**Hand-over after the visit: powered tug for wheeled carts**

The customer runs hospital stores and laundries. Porters push loaded carts by hand and are getting hurt. They want a walk-behind electric tug that one porter can hook to a cart and steer on foot. We expect to sell 500 a year, in the middle of the price range.

**Work**
- Carts weigh up to 1,000 kg. Rolling resistance is about 2% of weight. There are short ramps of 3%.
- Speed at least 4 km/h, never over 6.
- One hour of full-load towing per charge. The site has 24 V chargers.
- Indoors, on dry, hard floors.

**Carts**
- The tug takes hold of the bottom rail, a 40 mm square tube. Its underside is 120 to 240 mm above the floor, depending on the cart.
- Hooked up, the tug must turn 45° to either side of the cart. Unhooked, the hook must point straight ahead again by itself.
- Coupling may take at most 200 N at the handle.

**Size**
- At most 600 mm wide and 1,400 mm long, for the lifts. At most 110 kg, for the delivery van's tail lift.

**Porters**
- Grip height around 1.1 m, adjustable over at least 120 mm. People lean on the handle: allow 250 N.
- Let go, it must stop and stay put. It needs an emergency stop.
- If it pins someone against a wall, it must back away after a level push of at most 60 N and 10 mm of movement.
- Shoes must be kept off the drive wheels during coupling.
- The site's fitter changes batteries with hand tools, leaving the handle on.

**Our side**
The maker is a sheet-metal and welding shop. Its press brake bends plate up to 6 mm. The tooling budget covers small moulds, but no large injection mould.

## Design

## What the cart asks of the drive

A 1,000 kg cart at 2% needs 1,000 × 9.81 × 0.02 = 196 N at the hook. A 3% ramp adds 294 N, so the hook sees 490 N for a short time. With the tug's own share, the tyres must give about 540 N.

I take a 24 V, 350 W transaxle: 3,000 rpm, 32:1, with differential and spring brake, on 260 mm tyres.

- Speed: 3,000 / 32 × π × 0.26 m = 77 m/min, or 4.6 km/h. A 200 mm tyre would give only 3.5 km/h.
- Steady force: 350 W / 314 rad/s × 32 / 0.13 m = 274 N. With 10% gear loss and 19 N for the tug's own rolling, about 230 N reaches the hook.
- The controller is limited to 40 A, which I estimate at 600 N before gear loss, for starts and ramps. The hitch is designed for that.

## Keeping the nose up

The pull acts above the floor, so it tips the tug toward the cart. Weight behind the axle resists this. I estimate 88 N·m of balance about the tyres. The highest rail has its middle at 260 mm, so the level pull needs 196 × 0.26 = 51 N·m.

| Choice | Alternative | Why it loses |
|---|---|---|
| Batteries 177 mm behind the axle | Over the axle | Loses 21 kg × 9.81 × 0.177 = 36 N·m; the 52 left is used up by the level pull, with nothing over for a start |
| Two lead-acid U1 batteries, 36 Ah | Lithium | Dearer, and the lost weight is useful here |
| Hook that only draws | Hook that lifts the cart's end | 10% of the cart, about 1,000 N at 0.5 m, is 500 N·m |
| Hook on a pivoting arm | Rigid hook | The cart would have to skid sideways in every turn |
| Cast handlebar | Bent tube | Each loop needs several coped, welded joints |

The free tug stands on its drive wheels and two rear castors. A nose castor hangs 30 mm clear and catches it when tipped. A 5.3 kg steel block in the nose holds that castor and adds load to the tyres, at the cost of 9 N·m of balance.

## Getting hold of the rail

The porter lifts the handle until the nose castor lands. The fingertips drop at least 30 × 549 / 220 = 75 mm, enough to pass their 34 mm upturns under the rail. Between upturns and cheeks there is 53 mm at finger level for the 40 mm tube.

The hook bolts to a plate with eleven rows of holes at 17 mm pitch. Using two rows at a time gives ten settings, with the fingers' top from 106 to 259 mm. One finger taking all 600 N at its tip sees 600 × 37 / 312 mm³ = 71 MPa.

The arm's yoke turns on a 25 mm pin in lined bushes. A torsion spring round the pin has crossed legs that straddle a fixed rib and a post in the yoke. A swing either way winds it tighter, so it pushes a free arm back to the middle. The yoke's lobes meet the rib at 60°.

## A handle people lean on

The column is a 91 × 55 mm channel of 3 mm steel, bolted into a welded socket. With 250 N on the grips, bending where it leaves the socket is about 17 MPa.

The tiller hinges at 936 mm. An M8 screw in one of three holes fixes it at 21°, 38° or 55°, which puts the grips at 1,049, 1,130 or 1,194 mm. At the lowest setting the grips are 294 mm from the hinge and the screw is 50 mm from it, so it carries 250 × 294 / 50 = 1,470 N, about 45 MPa in its thread. A second screw's head in a curved slot ends the travel while the first is out.

## When someone is pinned

A pad covers the end of the head. It hinges below and ahead of its face, so that a level push turns it inward. Two springs hold it out with 16 N each, 28 mm above the hinge. A level push in the middle of the face then needs 16 to 22 N over the three heights. It frees a small switch, and the controller reverses the tug.

The emergency stop and key switch feed the coil of a line relay that carries all drive current. Opening either cuts the drive, and the brake falls in. The thumb levers spring back to neutral.

## Pieces, and what 500 a year allows

| Pieces | Material | Process | What it asks of the shape |
|---|---|---|---|
| Frame, guards, column, hitch, hook, tiller | S235, 3 to 10 mm | Laser, bend, tap, MIG weld, powder coat | Bent plate no thicker than 6 mm; holes clear of bends; the notch in each wheel guard is cut with small bridges and freed after bending, as the 25 mm flange beside it is too short for the brake |
| Yoke and pivot bracket | S235, 6 mm | As above, then bored in line | Seats cut after bending |
| Arm tube, neck, hook bar, hinge sleeve, pad bracket, ballast | S235 box section, tube and bar | Saw, drill, tap; arm tube and neck also milled | Stock sections |
| Rear guard, column cover, pad link | DC01, 2 mm | Laser; guard also bent, link tapped | Flat, or simple bends |
| Small brackets, spacers, battery clamp | S235, zinc plated | Laser or saw, drill, tap; brackets also bent | Flat or single bends |
| Pin, wheel retainers | C45, zinc plated | Turned; pin slot milled | Chamfers |
| Springs | Spring steel | Coiled | Preload when fitted |
| Handlebar | A356 | Gravity die cast, drilled | 3° draft, arms cored from below |
| Top cover, collar | ABS, 3 mm | Vacuum formed, routed | Draft, round corners, no ribs |
| Head shells, pad, keys; thumb levers | ABS; PA6 | Injection moulded | Even walls, openings on the parting |
| Heat sink | 6063-T6 | Extruded, sawn, drilled | Constant section |
| Key board | FR4 | Circuit board | Flat |

The top cover is over 500 mm long, so it is formed and not injected. The head's mouldings are small enough for the tooling budget.

Bought: transaxle, wheels, castors, batteries, controller, relay, breaker, switches, throttle, connectors, bushes and fasteners.

## Order of assembly

1. Weld and coat the frame with its wheel guards, the column, tiller, arm and hook.
2. Fit ballast, castors and hitch.
3. Bolt in the transaxle; add side covers, wheels and foot guards.
4. Bolt in the column; fit the electrics behind the partition.
5. Set in the batteries and their hold-down bar; close with rear guard, top cover and collar.
6. Build the tiller head, hinge it to the column, and join the harness.
7. Fit the column cover with its switches, then the hook. Test.

## Check against the brief

| Target | Verdict |
|---|---|
| 196 N steady | Met by calculation, about 230 N; gear loss to be tested |
| 3% ramp | Drive force not shown: 274 × 40 / 18 × 0.9 = 548 N against 540 is too close, so the current limit, breaker and motor heat must be worked out anew; the tyres need a friction of 540 / 947 N, about 0.6, or 0.64 on the highest rail with the latch asked for below, to be tested. Missed without help on all but the lowest rails: the porter must press down, with about 100 N at the highest |
| 4 to 6 km/h | Met on the level, 4.6; slower on the ramp, where 4 km/h takes 540 × 1.11 / 0.9 = 666 W from a 350 W motor. Its speed at 40 A must be worked out, and so must the top speed downhill, where the cart pushes; to be tested |
| One hour per charge, 24 V | 36 Ah × 0.6 / 18 A = 1.2 h; to be tested. The voltage fits; the customer must say whether the chargers suit sealed lead-acid |
| Rail underside 120 to 240 mm | Met for one cart height at a time, fingers 106 to 259 in 17 mm steps; a change takes four screws, so for mixed carts the hook needs a height setting without tools |
| 45° each way, self-centring | Swing met, 60°; return to be tested |
| Coupling at most 200 N | 88 N·m / 0.505 m = 174 N with the handle high, as the lift starts; to be tested. At its end the grip is only 0.505 × cos 10.3° − 1.064 × sin 10.3° = 0.31 m behind the axle: the force there must be worked out, and the nose castor hung lower if it tops 200 N |
| 600 mm wide, 1,400 mm long | Met: 540, and 1,250 with the handle low |
| 110 kg | Met, 97, which leaves 13 for the latch, the height setting, the deeper head and the guards' ribs |
| Grip height | Met, 1,049 to 1,194 mm |
| 250 N on the handle | Column and lock met centrally, 17 MPa where S235 yields at 235, and 45 MPa of shear where even an 8.8 screw yields at about 370; the handlebar's thin bridges under the thumb levers are still to be worked out; all on one loop twists the column's ears, to be tested |
| Stops and stays when released; emergency stop | Provided; brake holding on the ramp to be tested |
| Backs away at 60 N, 10 mm | Up to about 56 N on the face, at its lower end with the handle low, and about 1.5 mm; to be tested. Missed on the rounded edge below the face, which needs more: the pad's hinge must go below that edge, and the springs' force be worked out anew so that 60 N is enough there at all three heights; the head gets deeper |
| Shoes off the wheels | Provided: guards in front of the wheels, 45 mm above the floor, and behind them, where the porter stands and the wheels would otherwise lie open. Those behind are 15 mm above the floor, as lifting the handle tips the tug by up to 10.3° and raises them to 130 + 150 × sin 10.3° − 115 × cos 10.3° = 44 mm; to be tested |
| Battery change | Met: six screws and the batteries' terminals; handle stays on |
| Dry indoor use | Met; the body is open below, so it is not for wet floors |
| Middle price | Not costed; to be done before release |

Two dangers remain. If the nose goes down on a ramp, or in a start that pulls more than 88 / 0.26 = 338 N at the highest rail, the hook may also let go and the cart roll away; telling the porter to lean on the handle is not enough. The hook must get a latch that closes over the rail, so that the rail holds up the nose in the porter's place; on a ramp with the highest rail this takes about 100 N off the tyres, which then need a friction of 540 / 847 N, about 0.64, to be tested. Whether every cart leaves room for a latch above its rail is still to be checked. The model that follows has neither this latch nor the pad hinge and the height setting without tools asked for in the table, and it can't be released until it has all three. The foot guards are plain cantilevers: they fend off a shoe, but I expect them to bend from about 550 N at their ends, for instance against a door frame. So are the guards behind the wheels: I expect them to bend from about 500 N at their lower corners, toward tyres that are 14 mm away. A bent guard can jam a wheel, so all four need stiffening ribs too before release.

design.py (build123d, millimetres) builds the pieces and their assembly, and ends with product, the parts list, where each made piece names the folder of its shop programs. Its other words: bodies: what moves as one, the first standing still; joins: how the copies of a body hold; joints: a tree, each at 0 in the pose drawn; flexible: thin and springy; stops: copies that meet at the end of a range; followers: pushed along until they touch; rolls: how it runs on the floor; springs: their two ends; cables: drawn only; order: each copy with the way it comes from, and how far; show: about six seconds of the product at work; along: threaded on before the wire is fixed; window: a spring in windows of both bodies; carries: the load of its use; yearly: how many are made in a year; spec: the ratings, loads, sizes and flows of such a product. Part 1 of 3:

FILE: design.py
"""Walk-behind electric tug with a self-centring cart hook. The hook is at -x; the drive axle lies over the origin."""
import math
from functools import cache

from build123d import *


X, Y, Z = Vector(1, 0, 0), Vector(0, 1, 0), Vector(0, 0, 1)
SIDES = (-1, 1)  # left, right
UP = (Align.CENTER, Align.CENTER, Align.MIN)
BLOCK, THICK, PLATE, HEAD_T, FLOOR_T, SHEET, SKIN = 10, 8, 6, 5, 4, 3, 2
BEND_R = {6: 8, 5: 5, 4: 4, 3: 3, 2: 2}  # inside radius for each thickness
BOX_R, VENT = 6, 4  # corner of box section; hole that vents a welded hollow
CLEAR = {3: 3.4, 4: 4.5, 5: 5.5, 6: 6.6, 8: 9, 10: 11}  # clearance holes
CLINCH_HOLE, WASHER_T = 8.7, 1.6  # seat of an M6 self-clinching nut; plain washers
LOCK_WASHERS = {4: (4.1, 7.6, 0.9, 0.18), 6: (6.1, 11.8, 1.6, 0.83), 8: (8.1, 14.8, 2, 1.6), 10: (10.2, 18.1, 2.2, 2.5)}  # DIN 127 B: bore, outside, thickness, grams

# Drive
AXLE_Z, TRACK, TYRE_W, RIM_R, BEAD, TREADS = 130, 442, 82, 62, 11, 30
SHAFT_D, HUB_IN, HUB_OUT, HUB_SEAT, CAP_D, CAP_Z = 17, -30, 34, 8, 32, 28  # along the axle from the tyre's middle
RETAINER_D, RETAINER_T, RETAINER_CHAMFER = 28, 5, 0.5
KEY_AT, KEY_L, KEY_W, KEY_SUNK = -12, 25, 5, 3  # key to DIN 6885
TUBE_D, TUBE_END, GEAR_Y, MOTOR_RISE, MOTOR_D, MOTOR_END, BRAKE_D, BRAKE_END = 40, 178, 112, 92, 104, -110, 84, -150
LUG_X, LUG_T, LUG_Y, MOUNT_PITCH, ANGLE_Y, RELEASE_Y = 10, 10, -124, 60, 137, -143

# Frame
FRONT_X, HOUSING_W, HOUSING_Z, KNEE_Z, ROOF_X, ROOF_Z, BULKHEAD_X = -95, 200, 45, 248, -40, 300, 62
WALL = [(70, 157), (302, 202), (389, 202), (426, 155)]  # outside of a side wall in plan
FLOOR_Z, WALL_TOP, PARTITION_X, PARTITION_TOP, KEEL_W, KEEL_Z = 125, 310, 283, 294, 110, 79
DECK_Z = FLOOR_Z + FLOOR_T
NOSE_X, NOSE_W, NOSE_TOP, BALLAST_Z, BALLAST_H, BALLAST_W, BALLAST_L = -245, 135, 154, 100, 40, 120, 143
GUARD_X, GUARD_Y, GUARD_Z, GUARD_H, GUARD_PITCH, GUARD_SCREW_Y = -150, 270, 102, 114, 32, 87
GUARD_RETURN = 30  # the shortest flange that this plate takes
WHEEL_GUARD_X, WHEEL_GUARD_Z, WHEEL_GUARD_TOP = 150, 15, 175  # behind the wheels; low, as lifting the handle raises them
OUTER_X, REAR_GUARD_Z, REAR_GUARD_TOP = -77, 102, 275
PORT_X, PORT_Z, PLUG_X, PLUG_Z, PLUG_PITCH = 332, 284, 255, 299, 30
FRONT_BRACKET_X, REAR_BRACKET_X, BRACKET_PITCH, BRACKET_ROWS = 136, 378, 46, (263, 293)
REAR_CASTOR = dict(d=75, w=25, h=100, plate=(77, 67), holes=(61.5, 51.5), hole=8.2, trail=30, hub=32, axle=8, t=2.5, race=50, race_h=9)
FRONT_CASTOR = dict(d=50, w=20, h=70, plate=(60, 60), holes=(48, 48), hole=6.2, trail=23, hub=25, axle=6, t=2, race=40, race_h=8)
CASTOR_X, CASTOR_Y, FRONT_CASTOR_X = 355, 143, -197
BATTERY, BATTERY_X, BATTERY_PLAY, CRADLE_H = (197, 131, 160), 177, 1.5, 40  # size U1
CLAMP_W, CLAMP_Y, FOAM_T, FOAM_SQUEEZE = 26, 151, 10, 3  # hold-down bar and its sponge strip
CLAMP_Z = DECK_Z + BATTERY[2] + FOAM_T - FOAM_SQUEEZE
MOTOR_AMPS, PEAK_PULL = 40, 600  # the controller's limit for starts and ramps, and its pull: 78 N m at the axle

# Top cover and collar
COVER_T, COVER_GAP, COVER_R, COVER_TOP, COVER_DRAFT, CROWN, SEAT_Z, LAND_Z = 3, 1, 6, 342, 3, 2.5, 332, 343
COVER_KNEE = 64
COVER_HEM = [(-100, 260), (-62, 260), (-62, 276), (COVER_KNEE, 308), (385, 308), (385, 277), (440, 277)]
COVER_BROW, COVER_SPOTS, PANEL_X, SLOT_X, SLOT_W, SLOT_R = (-93, 302), [(129, 145.2), (344, 177)], 190, 287, 104, 9
COLLAR_R, COLLAR_TOP_R, COLLAR_H, COLLAR_HOLE, COLLAR_HOLE_R, COLLAR_SHIFT = 75, 62, 30, (62, 94), 4, 3
COLLAR_LIFT = 0.2  # it lies on the cover's land, whose formed height varies by this much

# Column
COLUMN_X, COLUMN_D, COLUMN_W, COLUMN_TOP, SOCKET_TOP, SOCKET_PLAY = 291, 55, 91, 904, 305, 0.3
COLUMN_BACK, COLUMN_MID = COLUMN_X + COLUMN_D, COLUMN_X + COLUMN_D / 2
STRAP_ZS, STRAP_W, STRAP_PITCH, SWITCH_Z, SWITCH_Y, GAUGE_Z, GAUGE_PITCH = (395, 690, 862), 20, 58, 770, 19, 820, 48
HINGE_X, HINGE_Z, HINGE_HOLE, RAKE, TILT = 324, 936, 12.3, 38, 17
LOCK_R, LOCK_LEAN, LOCK_HOLE, TILT_STOP_R = 50, 4, 8.4, 37  # tilt lock and its stop, below the hinge
TIE_ZS, TIE_RISE, HARNESS_Z, HARNESS_SIZE, POLE_PITCH = (440, 720), 9.5, 825, (28, 44, 13), 4.2  # harness ties and plug

# Hitch, about the pivot at the arm's middle height
PIVOT_X, ARM_Z, PIN_D, PIN_PLAY, BUSH_D, BUSH_T = -153, 202, 25, 0.05, 28, 1.5
BRACKET_W, BRACKET_H, BRACKET_FRONT, BRACKET_BACK = 92, 86, -24, FRONT_X - PIVOT_X
YOKE_H, YOKE_W, YOKE_X, YOKE_TIP, POST_X, POST_D = 70, 45, -40, 38, 30, 6
SWING, LOBE_R, RIB_X = 60, 48, 40  # at full swing the yoke's lobes meet the rib
KEEPER_T, KEEPER_X, SLOT_PLAY, PIN_TOP, PIN_HEAD, PIN_CHAMFER = 4, 8.5, 0.5, 53, (35, 4), 1.5
WIRE, COIL_R, COILS, COIL_PITCH, LEG_R, LEG_X, SPRING_PRELOAD = 5, 17.5, 9, 5.5, 10, 47, 20
ARM_W, ARM_H, ARM_R, ARM_END, ARM_COPE = 40, 65, 4, -284, 5
HOOK_X = ARM_END - PLATE
HOOK_PITCH, HOOK_ROWS, HOOK_ROW_Z, HOOK_SET, HOOK_SCREW_Y, HEIGHT_W = 17, 11, -65, 2, 31, 86
HOOK_W, HOOK_Z, FINGER_W, FINGER_L, FINGER_H, BAR = 204, -68, 52, 106, 40, 25

# Tiller, about its hinge: x along the neck, z square to it
NECK_W, NECK_H, NECK_TAIL, NECK_END, SLEEVE_D, SLEEVE_WALL = 80, 40, -18, 204, 18, 2.5
BAR_D, BAR_R, BAR_Y, GRIP_X, GRIP_END, LOOP_X = 27, 41, 218, 315, 93, 183
WING_X, WING_ROOT, WING_TIP, WING_END = 169, (58, 33.6, 11, 9), (29, 28, 8.5, 8), BAR_Y - BAR_R  # sections: width, height, and the bevels' run and rise
FORK_X, FORK_R, FORK_H, BAR_PITCH, BAR_FOOT, CAST_DRAFT = 139, 9, NECK_H - 2 * SHEET, (24, 30), (282, 48), 3  # the neck's forked end holds the handlebar
BRIDGE_Y, BRIDGE_TOP, BRIDGE_Z, BRIDGE_W, CRADLE_Y, HEEL_Y = 47, -18.5, -30, 22, 66, 140  # each grip runs on under its lever into the head
RAIL, RAIL_H, WING_POCKET = [(190, 44.5), (230, 44.5), (304, 50), (304, 60), (230, 52), (190, 52)], 14, [(153, 26), (185, 26), (188, 155), (175, 155)]
SHELL_T, HEAD_X, HEAD_R, HEAD_END, HEAD_TOP, HEAD_BOTTOM, HEAD_EDGE = 2.5, 120, 48, 374, 31, -33, 9
HEAD_PLAN, HEAD_W, HEAD_CROWN, HEAD_DRAFT, DRAFT = [(90, 54), (225, 57), (290, 70), (410, 70)], 90, 2, 7, 0.6
BOSSES, FEET, BOARD_BOSSES = [(214, 37), (336, 54)], [(248, 30), (296, 37)], [(311, 0), *[(x, s * 33) for x in (282.5, 328) for s in SIDES]]
WELL_TOP, BOARD_Z, BOARD_T, BOARD_X, BOARD_SIZE, WIRE_X, WIRE_PITCH, STOP_SEAT = 12, 25, 1.6, 297, (84, 94), 290, 4.5, 37
STOP_X, HORN_X, KEY_XS, KEY_Y, KEY_SIZE, HORN_SIZE, KEY_TOP, HORN_TOP = 227, 328, (269, 296), 33, (15, 36), (17, 52), 48, 52
STEM_Z, KEY_RIM, KEY_FLANGE, KEY_TRAVEL, SLEEVE_Z, SEAT_R, TACT_LEGS = 31.2, 3, 1.8, 0.9, 36.2, 11.5, (12.5, 5)
KEY_WIRES = ("GND", "SLOWER", "FASTER", "+5V", "HORN")
SHAFT_SQUARE, SHAFT_END, LEVER_Y, LEVER_W, LEVER_R, THROW = 8, 83, 71, 21, 35, 35
PAD_W, PAD_RIM, PAD_LIP, PAD_LIP_W, PAD_TOP, PAD_BOTTOM, PAD_DRAFT = 109, 353, 331, 84, 34.5, -53, 2
PAD_FACE, PAD_CORNERS, PAD_EDGE = [(400, 31), (395, -9), (380, -49)], (13, 28), 10
PAD_HINGE, PAD_SWING, PAD_HOLE, PAD_LUG_R, PAD_LUG_T, PAD_LUG_PLAY = (341, 0, -32), 9, 5.2, 6, 2.5, 0.3
FLANGE_X, FLANGE_W, SHELF_Z, SHELF_END = 346, 72, 15, 370  # the head frame's upturned end
POST_Y, POST_Z, PAD_POST, POST_HOLE, PAD_SEAT, GROMMET_Z, CLIP_X = 25, -4, 9.6, 12.5, 378, -4, 216
TRIP_HINGE, TRIP_FREE, TRIP_SET, TRIP_STOP = (-8.6, 7.6, 3.2), 12.5, 3.5, 2  # set midway between switching and its stop
TAPPET_X, TAPPET_Z, TRIP_REACH = FLANGE_X + 7, SHELF_Z + 4, 8.75  # face of the setting screw; from there to the switch's holes
PAD_SPRING = dict(wire=1.2, outer=16, active_coils=6, free_length=42, fitted_length=PAD_SEAT - FLANGE_X - HEAD_T)

# Bought electric units: length, width, height, height of the ears, screw pitch, terminals on top
UNITS = {"Controller": (122, 72, 36, 15, 106, [*[(x, 0) for x in (-40, -30, -20, -10)], *[(5 * k - 2, y) for k in range(10) for y in (-4, 4)]]),
         "Breaker": (56, 22, 30, 4, 46, [(9, 0), (-9, 0)]), "Terminal block": (76, 30, 16, 4, 64, [(16, 0), (0, 0), (-16, 0)]),
         "Fuse holder": (58, 16, 16, 4, 48, [(-12, 0), (12, 0)]), "Relay": (70, 26, 56, 4, 60, [(x, 0) for x in (-18, -6, 6, 18)]),
         "Buzzer": (58, 40, 16, 4, 48, [(-6, 0), (6, 0)])}
SINK_H, SINK_BASE, FINS, FIN_T = 16, 4, 8, 2
CLIP_D, CLIP_T, CLIP_SCREW, TRIM_Y, TRIM_L, CABLE_R = 10, 1.2, 13, 115, 120, 18


def at(point, normal=Z, along=None):
    """A place whose z axis is the normal."""
    return Location(Plane(point, x_dir=along, z_dir=normal))


def on_wall(x, z, side):
    """A place on the outside of a side wall, with its x along the wall and its y upright."""
    (x0, y0), (x1, y1) = next(pair for pair in zip(WALL, WALL[1:]) if x <= pair[1][0])
    normal = Vector(y0 - y1, side * (x1 - x0), 0).normalized()
    return at((x, side * (y0 + (x - x0) * (y1 - y0) / (x1 - x0)), z), normal, Z.cross(normal))


def grid(dx, dy):
    return [Pos(i * dx / 2, j * dy / 2) for i in SIDES for j in SIDES]


def pair(dx):
    return [Pos(i * dx / 2, 0) for i in SIDES]


def mirrored(spots):
    return [(x, s * y) for x, y in spots for s in SIDES]


def wall_y(x):
    """The slanted side wall's line, carried on forward."""
    return WALL[0][1] + (x - WALL[0][0]) * (WALL[1][1] - WALL[0][1]) / (WALL[1][0] - WALL[0][0])


FLIP = Rot(180, 0, 0)
HITCH = Pos(PIVOT_X, 0, ARM_Z)
TILLER = Pos(HINGE_X, 0, HINGE_Z) * Rot(0, -RAKE, 0)
AXLE = Pos(0, 0, AXLE_Z)
WHEELS = [at((0, s * TRACK / 2, AXLE_Z), s * Y, X) for s in SIDES]
GUARDS = [Pos(0, 0, GUARD_Z) * FLIP, Pos(0, 0, GUARD_Z)]
CASTORS = [at((CASTOR_X, s * CASTOR_Y, REAR_CASTOR["h"]), Z, -X) for s in SIDES]
NOSE_CASTOR = at((FRONT_CASTOR_X, 0, BALLAST_Z), Z, -X)
FRONT_BRACKETS = [on_wall(FRONT_BRACKET_X, 0, s) for s in SIDES]
PORT, PLUGS = on_wall(PORT_X, PORT_Z, -1), [on_wall(PLUG_X, PLUG_Z, s) for s in SIDES]
BATTERIES = [at((BATTERY_X, s * (BATTERY[1] + 1) / 2, DECK_Z), Z, s * X) for s in SIDES]
CRADLES, CLAMP = [at((BATTERY_X, 0, DECK_Z), Z, s * X) for s in SIDES], Pos(BATTERY_X, 0, CLAMP_Z)
BAY_X = PARTITION_X + FLOOR_T
SINK = at((BAY_X, 125, 215), X, Z)
PLACES = {"Controller": SINK * Pos(0, 0, SINK_H), "Breaker": at((BAY_X, -95, 255), X, Z), "Terminal block": at((BAY_X, -130, 205), X, Y),
          "Fuse holder": at((BAY_X, -125, 255), X, Z), "Relay": at((BAY_X, -130, 165), X, Y), "Buzzer": at((30, 49, ROOF_Z), Z, Y)}
KEY_SWITCH, SELECTOR, GAUGE = [at((COLUMN_BACK + SKIN, y, z), X, Y) for y, z in ((-SWITCH_Y, SWITCH_Z), (SWITCH_Y, SWITCH_Z), (0, GAUGE_Z))]
STRAPS = [at((COLUMN_BACK, 0, z), X, Y) for z in STRAP_ZS]
LOCKS = [Pos(HINGE_X, 0, HINGE_Z) * Rot(0, LOCK_LEAN + k * TILT, 0) * at((0, COLUMN_W / 2, -LOCK_R), Y) for k in (-1, 0, 1)]
LOCK, TILT_STOP = LOCKS[1], Pos(HINGE_X, 0, HINGE_Z) * Rot(0, LOCK_LEAN, 0) * at((0, COLUMN_W / 2 - SHEET, -TILT_STOP_R), Y)
TIES = [*[at((COLUMN_X + SHEET, 0, z), X, Y) for z in TIE_ZS], on_wall(215, 235, -1) * Pos(0, 0, -SHEET) * FLIP * Rot(0, 0, 90)]
HARNESS = at((COLUMN_X + SHEET, 0, HARNESS_Z), X, Y)
CLIPS = [at((BULKHEAD_X + THICK / 2, -143, ROOF_Z + PLATE), Z, Y), TILLER * at((CLIP_X, 0, -NECK_H / 2), Z, Y)]
GROMMET = at((NECK_TAIL - SHEET, 0, GROMMET_Z), -X)
LEVERS = [at((GRIP_X, s * LEVER_Y, 0), s * Y, (-1, 0, 3)) for s in SIDES]
KEY_SPOTS = [*mirrored([(x, KEY_Y) for x in KEY_XS]), (HORN_X, 0)]
KEYS = [*zip(KEY_SPOTS, [KEY_SIZE] * 4 + [HORN_SIZE])]
TACTS = [Pos(x, y, BOARD_Z + BOARD_T) for x, y in KEY_SPOTS]
STOP, TRIP = Pos(STOP_X, 0, STOP_SEAT), at((TAPPET_X + TRIP_REACH, -7, SHELF_Z), Z, Y)

# Where the screws' heads bear
BALLAST_SCREWS = [at((FRONT_X + PLATE, s * 30, BALLAST_Z + BALLAST_H / 2), X) for s in SIDES]
CASTOR_SCREWS = [c * p * Pos(0, 0, -REAR_CASTOR["t"]) * FLIP for c in CASTORS for p in grid(*REAR_CASTOR["holes"])]
CASTOR_NUTS = [Pos(p.position.X, p.position.Y, DECK_Z) for p in CASTOR_SCREWS]
NOSE_SCREWS = [NOSE_CASTOR * p * Pos(0, 0, -FRONT_CASTOR["t"]) * FLIP for p in grid(*FRONT_CASTOR["holes"])]
LUG_SCREWS = [at((LUG_X, LUG_Y, AXLE_Z), -X, Z) * p for p in pair(MOUNT_PITCH)]
CASE_SCREWS = [at((22, GEAR_Y + PLATE, AXLE_Z), Y, Z) * p for p in pair(MOUNT_PITCH)]
ANGLE_SCREWS = [at((BULKHEAD_X - PLATE, ANGLE_Y, AXLE_Z), -X, Z) * p for p in pair(MOUNT_PITCH)]
OUTER_SCREWS = [at((BULKHEAD_X + THICK, s * 138, z), X) for s in SIDES for z in (205, 280)]
GUARD_SCREWS = [at((FRONT_X, s * GUARD_SCREW_Y, GUARD_Z + k * GUARD_PITCH), -X) for s in SIDES for k in (-1, 0, 1)]
REAR_SCREWS = [on_wall(410, z, s) * Pos(0, 0, SKIN) for s in SIDES for z in (190, 250)]
BRACKET_SCREWS = [*[b * Pos(0, z) * p for b in FRONT_BRACKETS for z in BRACKET_ROWS for p in pair(BRACKET_PITCH)],
                  *[on_wall(REAR_BRACKET_X, z, s) for s in SIDES for z in BRACKET_ROWS]]
PLUG_SCREWS = [plug * p for plug in PLUGS for p in pair(PLUG_PITCH)]
PORT_SCREWS = [PORT * Pos(0, -20) * p for p in pair(26)]
CLAMP_SCREWS = [CLAMP * Pos(0, s * CLAMP_Y, PLATE) for s in SIDES]
COVER_SCREWS = [Pos(x, y, SEAT_Z) for x, y in mirrored(COVER_SPOTS)]
CLIP_SCREWS = [clip * Pos(CLIP_SCREW, 0, 2 * CLIP_T + 0.2) for clip in CLIPS]
COLUMN_SCREWS = [at((COLUMN_MID + 5, s * (COLUMN_W / 2 + SOCKET_PLAY + FLOOR_T), z), s * Y) for s in SIDES for z in (160, 285)]
PANEL_SCREWS = [strap * Pos(0, 0, SKIN) * p for strap in STRAPS for p in pair(STRAP_PITCH)]
GAUGE_SCREWS = [GAUGE * Pos(0, 0, 3) * p for p in pair(GAUGE_PITCH)]
UNIT_SCREWS = {name: [PLACES[name] * Pos(0, 0, u[3]) * p for p in pair(u[4])] for name, u in UNITS.items()}
HITCH_SCREWS = [at((BRACKET_BACK - PLATE, 0, 0), -X, Y) * p for p in grid(66, 30)]
KEEPER_SCREWS = [Pos(22, s * 12, BRACKET_H / 2 + KEEPER_T) for s in SIDES]
HOOK_HOLES = [at((ARM_END, s * HOOK_SCREW_Y, HOOK_ROW_Z + k * HOOK_PITCH), X) for k in range(HOOK_ROWS) for s in SIDES]
HOOK_SCREWS = HOOK_HOLES[2 * HOOK_SET:2 * HOOK_SET + 4]
FORK_SCREWS = [Pos(WING_X, 0, NECK_H / 2) * p for p in grid(*BAR_PITCH)]
BAR_SCREWS = [Pos(x, y) for x, y in mirrored([BAR_FOOT])]
FOOT_SCREWS = [Pos(x, y, -NECK_H / 2) for x, y in mirrored(FEET)]
THROTTLE_SCREWS = [Pos(GRIP_X - 41, s * 29, 3 - NECK_H / 2) for s in SIDES]
TRIP_SCREWS = [TRIP * Pos(0, 0, 6.4) * p for p in pair(9.5)]
PAD_POSTS = [at((FLANGE_X, s * POST_Y, POST_Z), -X, Z) for s in SIDES]
PAD_PIVOTS = [Pos(PAD_HINGE) * at((0, s * FLANGE_W / 2, 0), s * Y) for s in SIDES]
TAPPET = at((FLANGE_X, 0, TAPPET_Z), X, Z)
SHELL_SCREWS = [Pos(x, y, WELL_TOP - SHELL_T) * FLIP for x, y in mirrored(BOSSES)]
BOARD_SCREWS = [Pos(x, y, BOARD_Z) * FLIP for x, y in BOARD_BOSSES]


def holes(places, d, depth=12):
    with Locations(*places):
        Hole(d / 2, depth)


def outline(points, r=0):
    """A closed outline with its corners rounded."""
    with BuildSketch() as sketch:
        with BuildLine():
            Polyline(points, close=True)
        make_face()
        if r:
            fillet(sketch.vertices(), r)
    face = sketch.face()
    return face if face.normal_at().Z > 0 else -face


def symmetric(half):
    """Corners on both sides of the x axis."""
    return [*half, *[(x, -y) for x, y in reversed(half)]]

def bent(points, t):
    """The section of a bent plate: one face runs through the points, and the metal lies to their left."""
    corners = [Vector(p) for p in points]
    normals = [Z.cross(b - a).normalized() for a, b in zip(corners, corners[1:])]
    far = [p + (m + n) * t / (1 + m.dot(n)) for p, m, n in zip(corners, normals[:1] + normals, normals + normals[-1:])]
    with BuildSketch() as section:
        add(outline(corners + far[::-1]))
        for p, q, m, n in zip(corners[1:], far[1:], normals, normals[1:]):
            for corner, r in zip((p, q) if m.cross(n).Z < 0 else (q, p), (BEND_R[t], BEND_R[t] + t)):
                fillet(section.vertices().sort_by_distance(corner)[0], r)
    return section.sketch


def channel(back, tips, width, t):
    """A U section that opens from x = back toward x = tips."""
    half = math.copysign(width / 2, tips - back)
    return bent([(tips, half), (back, half), (back, -half), (tips, -half)], t)


def prism(shape, plane, start, end, mode=Mode.ADD, taper=0):
    """Sketches the shape at start along the plane's normal, and extrudes it to end."""
    with BuildPart() as solid:
        with BuildSketch(plane.offset(start)):
            add(shape)
        extrude(amount=end - start, taper=taper)
    add(solid.part, mode=mode)


def rounded(x0, x1, y0, y1, r=0):
    return outline([(x0, y0), (x1, y0), (x1, y1), (x0, y1)], r)

# ---------------------------------------------------------------- Welded frame

def make_drive_housing():
    path = [(BULKHEAD_X, ROOF_Z), (ROOF_X, ROOF_Z), (FRONT_X, KNEE_Z), (FRONT_X, HOUSING_Z), (BULKHEAD_X, HOUSING_Z)]
    with BuildPart() as housing:
        prism(bent(path, PLATE), Plane.XZ, -HOUSING_W / 2, HOUSING_W / 2)
        with BuildSketch(Plane.YZ.offset(FRONT_X)):  # slots that trim the hitch's height by 10
            with Locations(*{(round(p.position.Y), ARM_Z + 3) for p in HITCH_SCREWS}):
                SlotCenterToCenter(40, CLEAR[8], rotation=90)
        extrude(amount=PLATE, mode=Mode.SUBTRACT)
        holes(GUARD_SCREWS, CLEAR[6])
        holes(BALLAST_SCREWS, CLEAR[10])
        holes(UNIT_SCREWS["Buzzer"], 4)
    return housing.part


def make_bulkhead():
    half = [(HOUSING_Z, HOUSING_W / 2 + PLATE), (80, WALL[0][1]), (ROOF_Z + PLATE, WALL[0][1])]
    with BuildPart() as bulkhead:
        prism(outline([(y, z) for z, y in symmetric(half)], 3), Plane.YZ, BULKHEAD_X, BULKHEAD_X + THICK)
        holes(LUG_SCREWS + ANGLE_SCREWS, 8, 80)
        holes(OUTER_SCREWS, CLEAR[6])
        holes(CLIP_SCREWS[:1], 4)
    return bulkhead.part


def make_nose():
    with BuildPart() as nose:
        prism(channel(NOSE_TOP, 83, NOSE_W, PLATE), Plane((0, 0, 0), Z, X), NOSE_X, FRONT_X)
        prism(outline([(NOSE_X, 97), (FRONT_X, 83), (NOSE_X, 83)]), Plane.XZ, -NOSE_W, NOSE_W, Mode.SUBTRACT)
        holes([Pos(-144, 34, NOSE_TOP), Pos(-175, -34, NOSE_TOP)], 8)  # spare threads under the hitch
    return nose.part


def make_ballast():
    with BuildPart() as ballast:
        prism(rounded(FRONT_X - BALLAST_L, FRONT_X, -BALLAST_W / 2, BALLAST_W / 2), Plane.XY, BALLAST_Z, BALLAST_Z + BALLAST_H)
        holes(BALLAST_SCREWS, 10, PLATE + 24)
        holes(NOSE_SCREWS, 6, 18)
    return ballast.part


def make_floor():
    with BuildPart() as floor:
        with BuildSketch(Plane.XY.offset(FLOOR_Z)) as plan:
            add(outline(symmetric([(0, wall_y(0)), *WALL[1:]]), 2 * SHEET + 1))
            offset(amount=-SHEET)
            add(rounded(-1, WALL[0][0], -300, 300), mode=Mode.SUBTRACT)
            for s in SIDES:
                add(outline([(95, s * 66), (248, s * 66), (248, s * 142), (95, s * 114)], 10), mode=Mode.SUBTRACT)
        extrude(amount=FLOOR_T)
        holes(CASTOR_NUTS, CLEAR[8])
    return floor.part


def make_battery_stop():
    """Cradles a battery's side and both its ends; its post carries the hold-down bar."""
    end, side, top = BATTERY[0] / 2 + BATTERY_PLAY, BATTERY[1] + 0.5 + BATTERY_PLAY, CLAMP_Z - DECK_Z
    with BuildPart() as stop:
        prism(bent([(-end, side - 28), (-end, side), (end, side), (end, side - 28)], SHEET), Plane.XY, 0, CRADLE_H)
        prism(bent([(CLAMP_Y + 11, top), (side, top), (side, CRADLE_H)], SHEET), Plane.YZ, -CLAMP_W / 2, CLAMP_W / 2)
        holes([Pos(0, CLAMP_Y, top)], CLINCH_HOLE)
    return stop.part


def make_keel():
    with BuildPart() as keel:
        prism(channel(KEEL_Z, FLOOR_Z, KEEL_W, FLOOR_T), Plane((0, 0, 0), Z, X), WALL[0][0], COLUMN_BACK)
    return keel.part


def make_partition():
    half = wall_y(PARTITION_X) - SHEET - 0.1
    with BuildPart() as partition:
        prism(rounded(-half, half, DECK_Z, PARTITION_TOP, 2), Plane.YZ, PARTITION_X, BAY_X)
        holes([p for name, places in UNIT_SCREWS.items() if name != "Buzzer" for p in places], 4, 40)
    return partition.part


def make_socket():
    with BuildPart() as socket:
        prism(channel(BAY_X, COLUMN_BACK, COLUMN_W + 2 * (SOCKET_PLAY + FLOOR_T), FLOOR_T), Plane.XY, DECK_Z, SOCKET_TOP)
        holes(COLUMN_SCREWS, CLEAR[8])
    return socket.part


def make_side_wall(side):
    end = on_wall(WALL[3][0] - 4, 0, 1).position
    with BuildPart() as wall:
        prism(bent([(x, side * y) for x, y in [*WALL[:3], (end.X, end.Y)]][::-side], SHEET), Plane.XY, FLOOR_Z, WALL_TOP)
        holes(BRACKET_SCREWS + PLUG_SCREWS, CLEAR[4])
        holes(REAR_SCREWS, CLINCH_HOLE)
        if side < 0:  # charge port
            prism(rounded(-17, 17, -12, 12, 3), Plane(PORT), -SHEET, 0, Mode.SUBTRACT)
            holes(PORT_SCREWS, CLEAR[3])
    return wall.part


def make_wheel_guard(side):
    """Keeps the porter's shoes off a drive wheel from behind; its flange lies on the side wall and reaches to the bulkhead."""
    start, back = WALL[0][0] + 2, WHEEL_GUARD_X
    path = [(start, wall_y(start)), (back, wall_y(back)), (back, GUARD_Y)]
    with BuildPart() as guard:
        prism(bent([(x, side * y) for x, y in path][::side], PLATE), Plane.XY, WHEEL_GUARD_Z, WHEEL_GUARD_TOP)
        fillet(guard.edges().filter_by(Axis.X), 10)
        prism(rounded(0, back - 25, 0, FLOOR_Z, 6), Plane.XZ, -300, 300, Mode.SUBTRACT)  # the flange ends with the wall; small bridges hold the waste until the plate is bent, as the 25 left below is too short a flange
    return guard.part


# ---------------------------------------------------------------- Screwed to the frame

def make_front_bracket():
    """Its origin lies on the side wall's outside, at ground level; with a second hole on top it serves on either side."""
    top, half = SEAT_Z - COVER_T, BRACKET_PITCH / 2 + 9
    seat = (FRONT_BRACKETS[1].inverse() * COVER_SCREWS[1]).position
    with BuildPart() as bracket:
        prism(bent([(BRACKET_ROWS[0] - 10, -SHEET), (top, -SHEET), (top, seat.Z - 10)][::-1], FLOOR_T), Plane.YZ, -half, half)
        for s in SIDES:  # the top is narrow, so that a battery lifts past it
            prism(rounded(s * (seat.X + 9), s * 2 * half, WALL_TOP, SEAT_Z + 9, 3), Plane.XY, -40, 0, Mode.SUBTRACT)
        fillet(bracket.edges().filter_by(Axis.Y).group_by(Axis.Z)[0], 7)
        holes([Pos(0, z) * p for z in BRACKET_ROWS for p in pair(BRACKET_PITCH)], 4)
        holes([at((s * seat.X, top, seat.Z), Y) for s in SIDES], CLINCH_HOLE)
    return bracket.part


def make_rear_bracket(side):
    top, inside, (x, y) = SEAT_Z - COVER_T, WALL[1][1] - SHEET, COVER_SPOTS[1]
    with BuildPart() as bracket:
        prism(bent([(side * inside, BRACKET_ROWS[0] - 10), (side * inside, top), (side * (y - 10), top)][::side], FLOOR_T), Plane.YZ, x - 10, REAR_BRACKET_X + 8)
        prism(rounded(0, REAR_BRACKET_X - 10, 0, WALL_TOP - 3, 3), Plane.XZ, -300, 300, Mode.SUBTRACT)  # clears the charge socket
        holes(BRACKET_SCREWS, 4)
        holes(COVER_SCREWS, CLINCH_HOLE)
    return bracket.part


def make_battery_clamp():
    with BuildPart() as clamp:
        prism(rounded(-CLAMP_W / 2, CLAMP_W / 2, -CLAMP_Y - 11, CLAMP_Y + 11, 4), Plane.XY, 0, PLATE)
        holes([CLAMP.inverse() * p for p in CLAMP_SCREWS], CLEAR[6])
    return clamp.part


def make_foot_guard():
    back, tab = FRONT_X + PLATE, GUARD_PITCH + 9
    path = [(GUARD_X + GUARD_RETURN, GUARD_Y), (GUARD_X, GUARD_Y), (GUARD_X, 165), (back, 129), (back, GUARD_SCREW_Y - 12)]
    with BuildPart() as guard:
        prism(bent(path, PLATE), Plane.XY, -GUARD_H / 2, GUARD_H / 2)
        for s in SIDES:  # the tab fits between the housing's bends
            prism(rounded(0, HOUSING_W / 2 + 2, s * tab, s * GUARD_H, 3), Plane.YZ, back, 0, Mode.SUBTRACT)
        holes([GUARDS[1].inverse() * p for p in GUARD_SCREWS], 6)
    return guard.part


def make_outer_cover(side):
    path = [(OUTER_X, HOUSING_W / 2 + 2), (OUTER_X, wall_y(OUTER_X)), (BULKHEAD_X, wall_y(BULKHEAD_X)), (BULKHEAD_X, 128)]
    normal = on_wall(PLUG_X, 0, side).z_axis.direction
    web = Plane((0, side * wall_y(0), 0), x_dir=Z.cross(normal) * -side, z_dir=normal * -side)
    with BuildPart() as cover:
        prism(bent([(x, side * y) for x, y in path][::-side], SHEET), Plane.XY, 60, ROOF_Z)
        with BuildSketch(web):
            add(outline([(-120, 270), (-62, 270), (40, ROOF_Z), (-120, ROOF_Z)]))
            add(rounded(52, 120, 0, 188, 3))  # clears the transaxle's mounts
            with Locations((0, AXLE_Z)):
                Circle(TUBE_D / 2 + 8)
            if side < 0:  # window for the brake and its lever
                with Locations((0, AXLE_Z + MOTOR_RISE)):
                    Circle(BRAKE_D / 2 + 10)
                add(rounded(-66, 0, 180, 240, 8))
        extrude(amount=40, both=True, mode=Mode.SUBTRACT)
        holes(OUTER_SCREWS, CLINCH_HOLE)
    return cover.part


def make_rear_guard():
    wing, back, top = on_wall(WALL[2][0] + 8, 0, 1).position, WALL[3][0], LAND_Z - 6
    with BuildPart() as guard:
        prism(bent(symmetric([(wing.X, wing.Y), WALL[3]]), SKIN), Plane.XY, REAR_GUARD_Z, REAR_GUARD_TOP)
        tongue = bent([(back + SKIN, REAR_GUARD_TOP), (back + SKIN, top), (COLUMN_BACK + 3, top)], SKIN)  # shuts the cover's slot
        prism(tongue, Plane.XZ, 2 - SLOT_W / 2, SLOT_W / 2 - 2)
        holes(REAR_SCREWS, CLEAR[6])
    return guard.part


def make_castor_spacer():
    with BuildPart() as spacer:
        Box(80, 70, FLOOR_Z - REAR_CASTOR["h"], align=UP)
        holes(grid(*REAR_CASTOR["holes"]), CLEAR[8], 30)
    return spacer.part


def make_axle_spacer():
    with BuildPart() as spacer:
        Box(MOUNT_PITCH + 25, 25, BULKHEAD_X - LUG_X - LUG_T, align=UP)
        holes(pair(MOUNT_PITCH), CLEAR[8], 50)
    return spacer.part


def make_axle_angle():
    half = MOUNT_PITCH / 2 + 14
    with BuildPart() as angle:
        prism(bent([(-36, GEAR_Y), (BULKHEAD_X, GEAR_Y), (BULKHEAD_X, ANGLE_Y + 12)], PLATE), Plane.XY, AXLE_Z - half, AXLE_Z + half)
        holes([at((0, GEAR_Y, AXLE_Z), Y)], TUBE_D + 4)
        holes(CASE_SCREWS + ANGLE_SCREWS, CLEAR[8])
    return angle.part


def make_retainer():
    with BuildPart() as retainer:
        Cylinder(RETAINER_D / 2, RETAINER_T, align=UP)
        chamfer(retainer.edges().filter_by(GeomType.CIRCLE).sort_by(Axis.Z)[-1], RETAINER_CHAMFER)
        Hole(CLEAR[8] / 2)
    return retainer.part


def sink_section():
    """Fins that stand on the partition and carry the base."""
    width = UNITS["Controller"][1]
    with BuildSketch() as section:
        add(rounded(-width / 2, width / 2, SINK_H - SINK_BASE, SINK_H))
        with Locations((0, SINK_H / 2)), GridLocations((width - FIN_T) / (FINS - 1), 0, FINS, 1):
            Rectangle(FIN_T, SINK_H)
    return section.face()


def make_heat_sink():
    length, *_, pitch, _ = UNITS["Controller"]
    with BuildPart() as sink:
        prism(sink_section(), Plane.YZ, -length / 2, length / 2)
        holes(pair(pitch), CLEAR[4], 20)
    return sink.part


# ---------------------------------------------------------------- Top cover and collar

@cache
def cover_body(wall=0):
    """The cover's outside, or with a wall the room under it: a ridged roof that falls to a round nose."""
    base = COVER_HEM[0][1] - 10
    with BuildPart() as roof:
        with BuildSketch(Plane.XZ) as side:
            add(outline([(FRONT_X - 3, 200), (500, 200), (500, COVER_TOP), (COVER_KNEE, COVER_TOP), COVER_BROW]))
            fillet(side.vertices().sort_by_distance(COVER_BROW)[0], 42)
            fillet(side.vertices().sort_by_distance((COVER_KNEE, COVER_TOP))[0], 60)
            if wall:
                offset(amount=-wall)
        extrude(amount=220, taper=CROWN)
    with BuildPart() as body:
        with BuildSketch(Plane.XY.offset(base)):
            add(outline(symmetric([(-125, 62), (-72, wall_y(-72)), *WALL[1:]]), 10))
            offset(amount=COVER_T + COVER_GAP - wall + (WALL_TOP - base) * math.tan(math.radians(COVER_DRAFT)))
        extrude(amount=LAND_Z - base, taper=COVER_DRAFT)
        skirt = body.faces().filter_by(Plane.XY, reverse=True)
        add(roof.part, mode=Mode.INTERSECT)
        fillet([e for e in body.edges() if any(f.distance_to(e @ 0.5) < 0.001 for f in skirt) and roof.part.shell().distance_to(e @ 0.5) < 0.001
                and (e @ 0.5).Y < -1 and (e @ 0.5).Z > base + 1], COVER_R - wall)
        mirror(about=Plane.XZ)
        lap = 0.6 * wall  # carries the wall over slopes of 45 degrees
        with BuildSketch(Plane.XY.offset(LAND_Z - 8 - wall)):  # flat land under the collar
            with Locations((COLUMN_MID, 0)):
                Circle(COLLAR_R + 9 - lap)
            add(rounded(COLUMN_MID, WALL[3][0] - 2 - lap, lap - COLLAR_R - 9, COLLAR_R + 9 - lap))
        extrude(amount=8, taper=45)
        for x, y in mirrored(COVER_SPOTS):  # screw seats
            with Locations((x, y, SEAT_Z - wall)):
                Cone(10 + lap, 20 + lap, 10, align=UP, mode=Mode.SUBTRACT)
        prism(rounded(PANEL_X - 13 - lap, PANEL_X + 13 + lap, -58 - lap, 58 + lap), Plane.XY, COVER_TOP - 3.5 - wall, COVER_TOP + 4, Mode.SUBTRACT, -45)  # label panel
    return body.part


def make_top_cover():
    with BuildPart() as cover:
        add(cover_body())
        add(cover_body(COVER_T), mode=Mode.SUBTRACT)
        prism(outline([*COVER_HEM, (COVER_HEM[-1][0], 200), (COVER_HEM[0][0], 200)]), Plane.XZ, -250, 250, Mode.SUBTRACT)
        prism(rounded(SLOT_X, 500, -SLOT_W / 2, SLOT_W / 2, SLOT_R), Plane.XY, 200, 400, Mode.SUBTRACT)
        holes(COVER_SCREWS, CLEAR[6])
    return cover.part


def collar_body(wall=0, below=0):
    lean = (COLLAR_R - COLLAR_TOP_R) / COLLAR_H
    foot, height = COLLAR_R - wall * math.hypot(1, lean), COLLAR_H - wall
    with BuildPart() as body:
        with Locations((0, 0, -below)):
            Cone(foot + lean * below, foot - lean * height, height + below, align=UP)
        fillet(body.edges().sort_by(Axis.Z)[-1], COVER_R - wall)
    return body.part


def make_collar():
    """For a change of batteries it is slid up the column."""
    with BuildPart() as collar:
        add(collar_body())
        add(collar_body(COVER_T, 1), mode=Mode.SUBTRACT)
        with BuildSketch(), Locations((COLLAR_SHIFT, 0)):
            RectangleRounded(*COLLAR_HOLE, COLLAR_HOLE_R)
        extrude(amount=COLLAR_H, mode=Mode.SUBTRACT)
    return collar.part


# ---------------------------------------------------------------- Column

def make_column():
    ear, front, arc = HINGE_X + 26, COLUMN_X + 2 * SHEET + 1, TILT - math.degrees((CLEAR[8] - 8.5) / 2 / TILT_STOP_R)
    with BuildPart() as column:
        prism(channel(COLUMN_X, ear, COLUMN_W, SHEET), Plane.XY, DECK_Z, HINGE_Z + 22)
        with BuildSketch(Plane.XZ) as side:
            add(outline([(COLUMN_X, DECK_Z), (COLUMN_BACK, DECK_Z), (COLUMN_BACK, COLUMN_TOP), (ear, COLUMN_TOP + 9), (ear, HINGE_Z + 22),
                         (HINGE_X - 4, HINGE_Z + 22), (front, HINGE_Z), (front, COLUMN_TOP), (COLUMN_X, COLUMN_TOP)]))
            fillet(side.vertices().filter_by(lambda v: v.Y > COLUMN_TOP + 1), 8)
        extrude(amount=COLUMN_W, both=True, mode=Mode.INTERSECT)
        with BuildSketch(mode=Mode.PRIVATE) as slot:  # in the right flange; its ends stop the tiller
            SlotArc(CenterArc((0, 0), TILT_STOP_R, -arc, 2 * arc), CLEAR[8])
        prism(slot.sketch, Plane((HINGE_X, 0, HINGE_Z), -Z.rotate(Axis.Y, LOCK_LEAN), Y), 0, COLUMN_W, Mode.SUBTRACT)
        holes(LOCKS, LOCK_HOLE)  # one for each of the tiller's three heights
        holes([at((HINGE_X, 0, HINGE_Z), Y)], HINGE_HOLE, COLUMN_W)
        holes(COLUMN_SCREWS, CLEAR[8])
    return column.part


def make_column_lip():
    """Screens the hinge from the front."""
    with BuildPart() as lip:
        prism(rounded(2 * SHEET - COLUMN_W / 2, COLUMN_W / 2 - 2 * SHEET, COLUMN_TOP, COLUMN_TOP + 20, 1), Plane.YZ, COLUMN_X, COLUMN_X + SHEET)
    return lip.part


def make_strap():
    """Ties the column's flanges and carries its cover."""
    with BuildPart() as strap:
        prism(rounded(SHEET - COLUMN_W / 2, COLUMN_W / 2 - SHEET, -STRAP_W / 2, STRAP_W / 2), Plane.XY, -FLOOR_T, 0)
        holes(pair(STRAP_PITCH), 4)
    return strap.part

def make_column_cover():
    with BuildPart() as cover:
        prism(rounded(-COLUMN_W / 2, COLUMN_W / 2, LAND_Z + COLLAR_H + 2, COLUMN_TOP - 2, 3), Plane.YZ, COLUMN_BACK, COLUMN_BACK + SKIN)
        for place in (KEY_SWITCH, SELECTOR):  # notched 22.3 hole to IEC 60947-5-1
            holes([place], 22.3)
            prism(rounded(-1.6, 1.6, 0, 12.95), Plane(place), -SKIN, 0, Mode.SUBTRACT)
        prism(rounded(-18.5, 18.5, -12.5, 12.5, 1), Plane(GAUGE), -SKIN, 0, Mode.SUBTRACT)
        holes(PANEL_SCREWS, CLEAR[4])
        holes(GAUGE_SCREWS, CLEAR[3])
    return cover.part


# ---------------------------------------------------------------- Hitch and hook

def make_pivot_bracket():
    with BuildPart() as bracket:
        prism(channel(BRACKET_BACK, BRACKET_FRONT, BRACKET_H, PLATE), Plane.XZ, -BRACKET_W / 2, BRACKET_W / 2)
        fillet(bracket.edges().filter_by(Axis.Z).group_by(Axis.X)[0], 8)
        Hole(PIN_D / 2)
        holes(HITCH_SCREWS, CLEAR[8])
        holes(KEEPER_SCREWS, 6)
    return bracket.part


def make_spring_rib():
    """Holds the spring's legs, and stops both lobes of the yoke."""
    back, flat = BRACKET_BACK - PLATE, BRACKET_H / 2 - PLATE - BEND_R[PLATE]
    with BuildPart() as rib:
        prism(outline(symmetric([(RIB_X, YOKE_H / 2), (back - 3, YOKE_H / 2), (back, flat)])), Plane.XZ, -POST_D / 2, POST_D / 2)
    return rib.part

def make_nut_plate():
    with BuildPart() as plate:
        prism(rounded(-BRACKET_W / 2, BRACKET_W / 2, -28, 28, 4), Plane.YZ, BRACKET_BACK + PLATE, BRACKET_BACK + PLATE + BLOCK)
        holes(HITCH_SCREWS, 8, 30)
    return plate.part


def make_pivot_pin():
    head_d, head_h = PIN_HEAD
    with BuildPart() as pin:
        with Locations((0, 0, -BRACKET_H / 2 - head_h)):
            Cylinder(head_d / 2, head_h, align=UP)
            Cylinder((PIN_D - PIN_PLAY) / 2, head_h + BRACKET_H / 2 + PIN_TOP, align=UP)
        chamfer(pin.edges().sort_by(Axis.Z)[-1], PIN_CHAMFER)
        prism(rounded(KEEPER_X, PIN_D, -PIN_D, PIN_D), Plane.XY, BRACKET_H / 2 - SLOT_PLAY, BRACKET_H / 2 + KEEPER_T + SLOT_PLAY, Mode.SUBTRACT)
    return pin.part


def make_keeper():
    with BuildPart() as keeper:
        prism(rounded(KEEPER_X + 0.1, 34, -22, 22, 3), Plane.XY, BRACKET_H / 2, BRACKET_H / 2 + KEEPER_T)
        holes(KEEPER_SCREWS, CLEAR[6])
    return keeper.part


def make_yoke():
    """Each leg has a lobe to either side, whose rear edge lies flat on the rib at full swing."""
    edge = [tuple(Vector(r, POST_D / 2).rotate(Axis.Z, SWING))[:2] for r in (LOBE_R, BUSH_D)]
    half = [(YOKE_X - 9, YOKE_W / 2), (-8, YOKE_W / 2), (-2, BRACKET_W / 2), (14, BRACKET_W / 2), *edge, (YOKE_TIP, 7)]
    with BuildPart() as yoke:
        prism(channel(YOKE_X, RIB_X, YOKE_H, PLATE), Plane.XZ, -BRACKET_W, BRACKET_W)
        prism(outline(symmetric(half), 2), Plane.XY, -YOKE_H, YOKE_H, Mode.INTERSECT)
        Hole(BUSH_D / 2)
        holes([Pos(POST_X, 0)], POST_D, YOKE_H)
        holes([at((YOKE_X, 0, 0), X)], VENT)  # vents the tube
    return yoke.part


def spring_layout():
    """Each leg's distance from the middle, where its straight starts, its bend, and the coil's angle and rise."""
    leg_y = (POST_D + WIRE) / 2
    lead = math.degrees(math.asin((LEG_R - leg_y) / (COIL_R + LEG_R)))
    turn = 360 * COILS - 2 * lead
    return leg_y, (COIL_R + LEG_R) * math.cos(math.radians(lead)), 90 - lead, turn, COIL_PITCH * turn / 360


def make_centring_spring():
    """Its legs cross, so that a swing either way winds it tighter."""
    leg_y, leg_x, bend, turn, rise = spring_layout()
    with BuildLine(Plane.XY.offset(-rise / 2)) as leg:
        Line((LEG_X, -leg_y), (leg_x, -leg_y))
        JernArc((leg_x, -leg_y), (-1, 0), LEG_R, -bend)
    coil = Helix(COIL_PITCH, rise, COIL_R, center=(0, 0, -rise / 2)).rotate(Axis.Z, 90 - bend)
    with BuildPart() as spring:
        with BuildSketch(Plane.YZ.offset(LEG_X)), Locations((-leg_y, -rise / 2)):
            Circle(WIRE / 2)
        add(FLIP * sweep(path=leg.wire()))
        with BuildSketch(Plane(coil @ 0, z_dir=Z.cross(coil @ 0))):
            Circle(WIRE / 2)
        sweep(path=coil, is_frenet=True)
    return spring.part


def make_arm_tube():
    with BuildPart() as tube:
        with BuildSketch(Plane.YZ.offset(ARM_END)):
            RectangleRounded(ARM_W, ARM_H, ARM_R)
            offset(amount=-SHEET, mode=Mode.SUBTRACT)
        extrude(amount=YOKE_X + ARM_COPE - ARM_END)
        prism(rounded(YOKE_X, 0, -YOKE_H / 2, YOKE_H / 2, BEND_R[PLATE] + PLATE), Plane.XZ, -ARM_W, ARM_W, Mode.SUBTRACT)  # seats on the yoke's bends
    return tube.part


def make_height_plate():
    with BuildPart() as plate:
        prism(rounded(-HEIGHT_W / 2, HEIGHT_W / 2, HOOK_ROW_Z - 15, HOOK_ROW_Z + (HOOK_ROWS - 1) * HOOK_PITCH + 15, 6), Plane.YZ, HOOK_X, ARM_END)
        holes(HOOK_HOLES, CLEAR[8])
    return plate.part


def make_hook_back():
    half = [(HOOK_Z + PLATE, HOOK_W / 2), (-30, HOOK_W / 2), (0, HEIGHT_W / 2)]
    with BuildPart() as back:
        prism(outline([(y, z) for z, y in symmetric(half)]), Plane.YZ, HOOK_X - THICK, HOOK_X)
        holes(HOOK_SCREWS, 8, 20)
    return back.part


def make_hook_fingers():
    tip, gap = HOOK_X - FINGER_L, HOOK_W / 2 - FINGER_W
    with BuildPart() as fingers:
        prism(bent([(tip, HOOK_Z + FINGER_H), (tip, HOOK_Z), (HOOK_X, HOOK_Z)], PLATE), Plane.XZ, -HOOK_W / 2, HOOK_W / 2)
        prism(rounded(tip - 9, HOOK_X - 38, -gap, gap, 4), Plane.XY, HOOK_Z, 0, Mode.SUBTRACT)
        fillet(fingers.edges().filter_by(Axis.X).group_by(Axis.Z)[-1], 6)
    return fingers.part


def make_hook_cheek():
    with BuildPart() as cheek:
        prism(outline([(0, -6), (0, 89), (-17, 89), (-51, -6)], 6), Plane.XZ, -PLATE / 2, PLATE / 2)
    return cheek.part


def make_hook_bar():
    with BuildPart() as bar:
        with BuildSketch(Plane.XZ):
            RectangleRounded(BAR, BAR, BOX_R)
            offset(amount=-SHEET, mode=Mode.SUBTRACT)
        extrude(amount=HOOK_W / 2, both=True)
        holes([Pos(0, 0, -BAR / 2)], VENT, 5)  # vent
    return bar.part


# ---------------------------------------------------------------- Tiller weldment

def make_neck():
    with BuildPart() as neck:
        with BuildSketch(Plane.YZ.offset(NECK_TAIL)):
            RectangleRounded(NECK_W, NECK_H, BOX_R)
            offset(amount=-SHEET, mode=Mode.SUBTRACT)
        extrude(amount=NECK_END - NECK_TAIL)
        holes([at((0, 0, 0), Y)], HINGE_HOLE, NECK_W)
        prism(rounded(FORK_X, NECK_END + FORK_R + 1, -FORK_H / 2, FORK_H / 2, FORK_R), Plane.XZ, -NECK_W, NECK_W, Mode.SUBTRACT)
        holes(FORK_SCREWS, CLEAR[6], NECK_H)
    return neck.part


def make_neck_cap():
    with BuildPart() as cap:
        with BuildSketch(Plane.YZ.offset(NECK_TAIL)):
            RectangleRounded(NECK_W, NECK_H, BOX_R)
        extrude(amount=-SHEET)
        holes([GROMMET], 20)  # for the harness's grommet
    return cap.part


def make_tilt_arm():
    """Hangs from the neck's tail; a screw through one of the column's three holes pins and clamps it to the flange."""
    lock = TILLER.inverse() * LOCK
    tip, root = Vector(lock.position.X, lock.position.Z), Vector(NECK_TAIL + 7, 9 - NECK_H / 2)
    across = Z.cross(root - tip).normalized()
    with BuildPart() as arm:
        with BuildSketch(Plane.XZ.offset(SHEET - COLUMN_W / 2)):
            add(outline([root + 18 * across, root - 18 * across, tip - 8 * across, tip + 8 * across]))
            with Locations(tip):
                Circle(8)
            add(rounded(NECK_TAIL - SHEET, NECK_END, -NECK_H / 2, NECK_H / 2), mode=Mode.SUBTRACT)
        extrude(amount=BLOCK)
        holes([lock], 8, 20)
        holes([TILLER.inverse() * TILT_STOP], 5)
    return arm.part


def make_hinge_sleeve():
    """Takes the hinge bolt's squeeze inside the neck."""
    with BuildPart() as sleeve:
        Cylinder(SLEEVE_D / 2, NECK_W - 2 * SHEET)
        Hole(SLEEVE_D / 2 - SLEEVE_WALL)
    return sleeve.part


def make_head_frame():
    """Carries handlebar, shells and throttle. Its upturned end seats the pad's springs, and the shelf on top carries the safety switch and ends the pad's stroke."""
    low, half, (x, y) = -NECK_H / 2 - HEAD_T, FLANGE_W / 2, BAR_FOOT
    plan = [(FORK_X + 6, 28), (228, 28), (240, 42), (x - 8, y + 8), (x + 8, y + 8), (x + 18, y - 3), (318, half), (FLANGE_X - 9, half)]
    end = [(FLANGE_X - 9, low), (FLANGE_X + HEAD_T, low), (FLANGE_X + HEAD_T, SHELF_Z - HEAD_T), (SHELF_END, SHELF_Z - HEAD_T)]
    with BuildPart() as frame:
        prism(outline(symmetric(plan)), Plane.XY, low, low + HEAD_T)
        prism(bent(end, HEAD_T), Plane.XZ, -half, half)
        holes([Pos(0, 0, 1) * p for p in PAD_POSTS], POST_HOLE, HEAD_T)  # the posts rise as the pad swings
        holes(FORK_SCREWS + BAR_SCREWS, 6, NECK_H + HEAD_T)
        holes(FOOT_SCREWS, 4.2)
        holes([*THROTTLE_SCREWS, TILLER.inverse() * CLIP_SCREWS[1]], 4)
        holes(TRIP_SCREWS, 2)
    return frame.part


def make_pad_bracket():
    """Lies across under the head frame; the pad swings on a shoulder screw in each end."""
    x, top = PAD_HINGE[0], -NECK_H / 2 - HEAD_T
    with BuildPart() as bracket:
        prism(rounded(x - 6, x + 6, top - 12, top), Plane.XZ, -FLANGE_W / 2, FLANGE_W / 2)
        holes(PAD_PIVOTS, 4)
    return bracket.part


def make_pad_link():
    """Keeps the pad in, against the head frame. The setting screw in its tongue holds the safety switch closed, and lets go as the pad is pressed."""
    half = [(POST_Z - 8, POST_Y + 8), (POST_Z + 8, POST_Y + 8), (POST_Z + 8, 6), (TAPPET_Z + 4.5, 6)]
    with BuildPart() as link:
        prism(outline([(y, z) for z, y in symmetric(half)], 2), Plane.YZ, FLANGE_X - SKIN, FLANGE_X)
        holes(PAD_POSTS, CLEAR[5])
        holes([TAPPET], 3)
    return link.part


# ---------------------------------------------------------------- Handlebar

def wing_section(width, height, run, rise):
    """Flat above and below, with four bevels, and drafted from the parting."""
    x, z = width / 2, height / 2
    side = x - (z - rise) * math.tan(math.radians(CAST_DRAFT))
    upper = [(x, 0), (side, z - rise), (x - run, z), (run - x, z), (-side, z - rise)]
    return outline([*upper, *[(-u, -v) for u, v in upper]])


def bridge_section(top=BAR_D, bottom=BRIDGE_W, low=BRIDGE_Z, r=8):
    """The grip's width at the parting, narrowing to a round underside."""
    with BuildSketch() as section:
        add(outline([(-top / 2, 0), (-bottom / 2, low), (bottom / 2, low), (top / 2, 0)]))
        fillet(section.vertices().group_by(Axis.Y)[0], r)
    return Pos(GRIP_X, 0) * section.sketch


def bridge_body():
    """From inside the head, under the lever, to a heel that runs out into the grip's underside."""
    with BuildPart() as bridge:
        with BuildSketch(Plane.XZ.offset(-GRIP_END - 5)):
            add(bridge_section())
        with BuildSketch(Plane.XZ.offset(-HEEL_Y)):
            add(bridge_section(BAR_D - 3, BAR_D - 5, 3 - BAR_D / 2))
        loft(ruled=True)
        prism(bridge_section(), Plane.XZ, -GRIP_END - 5, 2 - BRIDGE_Y)
        split(bisect_by=Plane((0, BRIDGE_Y, 0), z_dir=Y.rotate(Axis.X, CAST_DRAFT)))
    return bridge.part
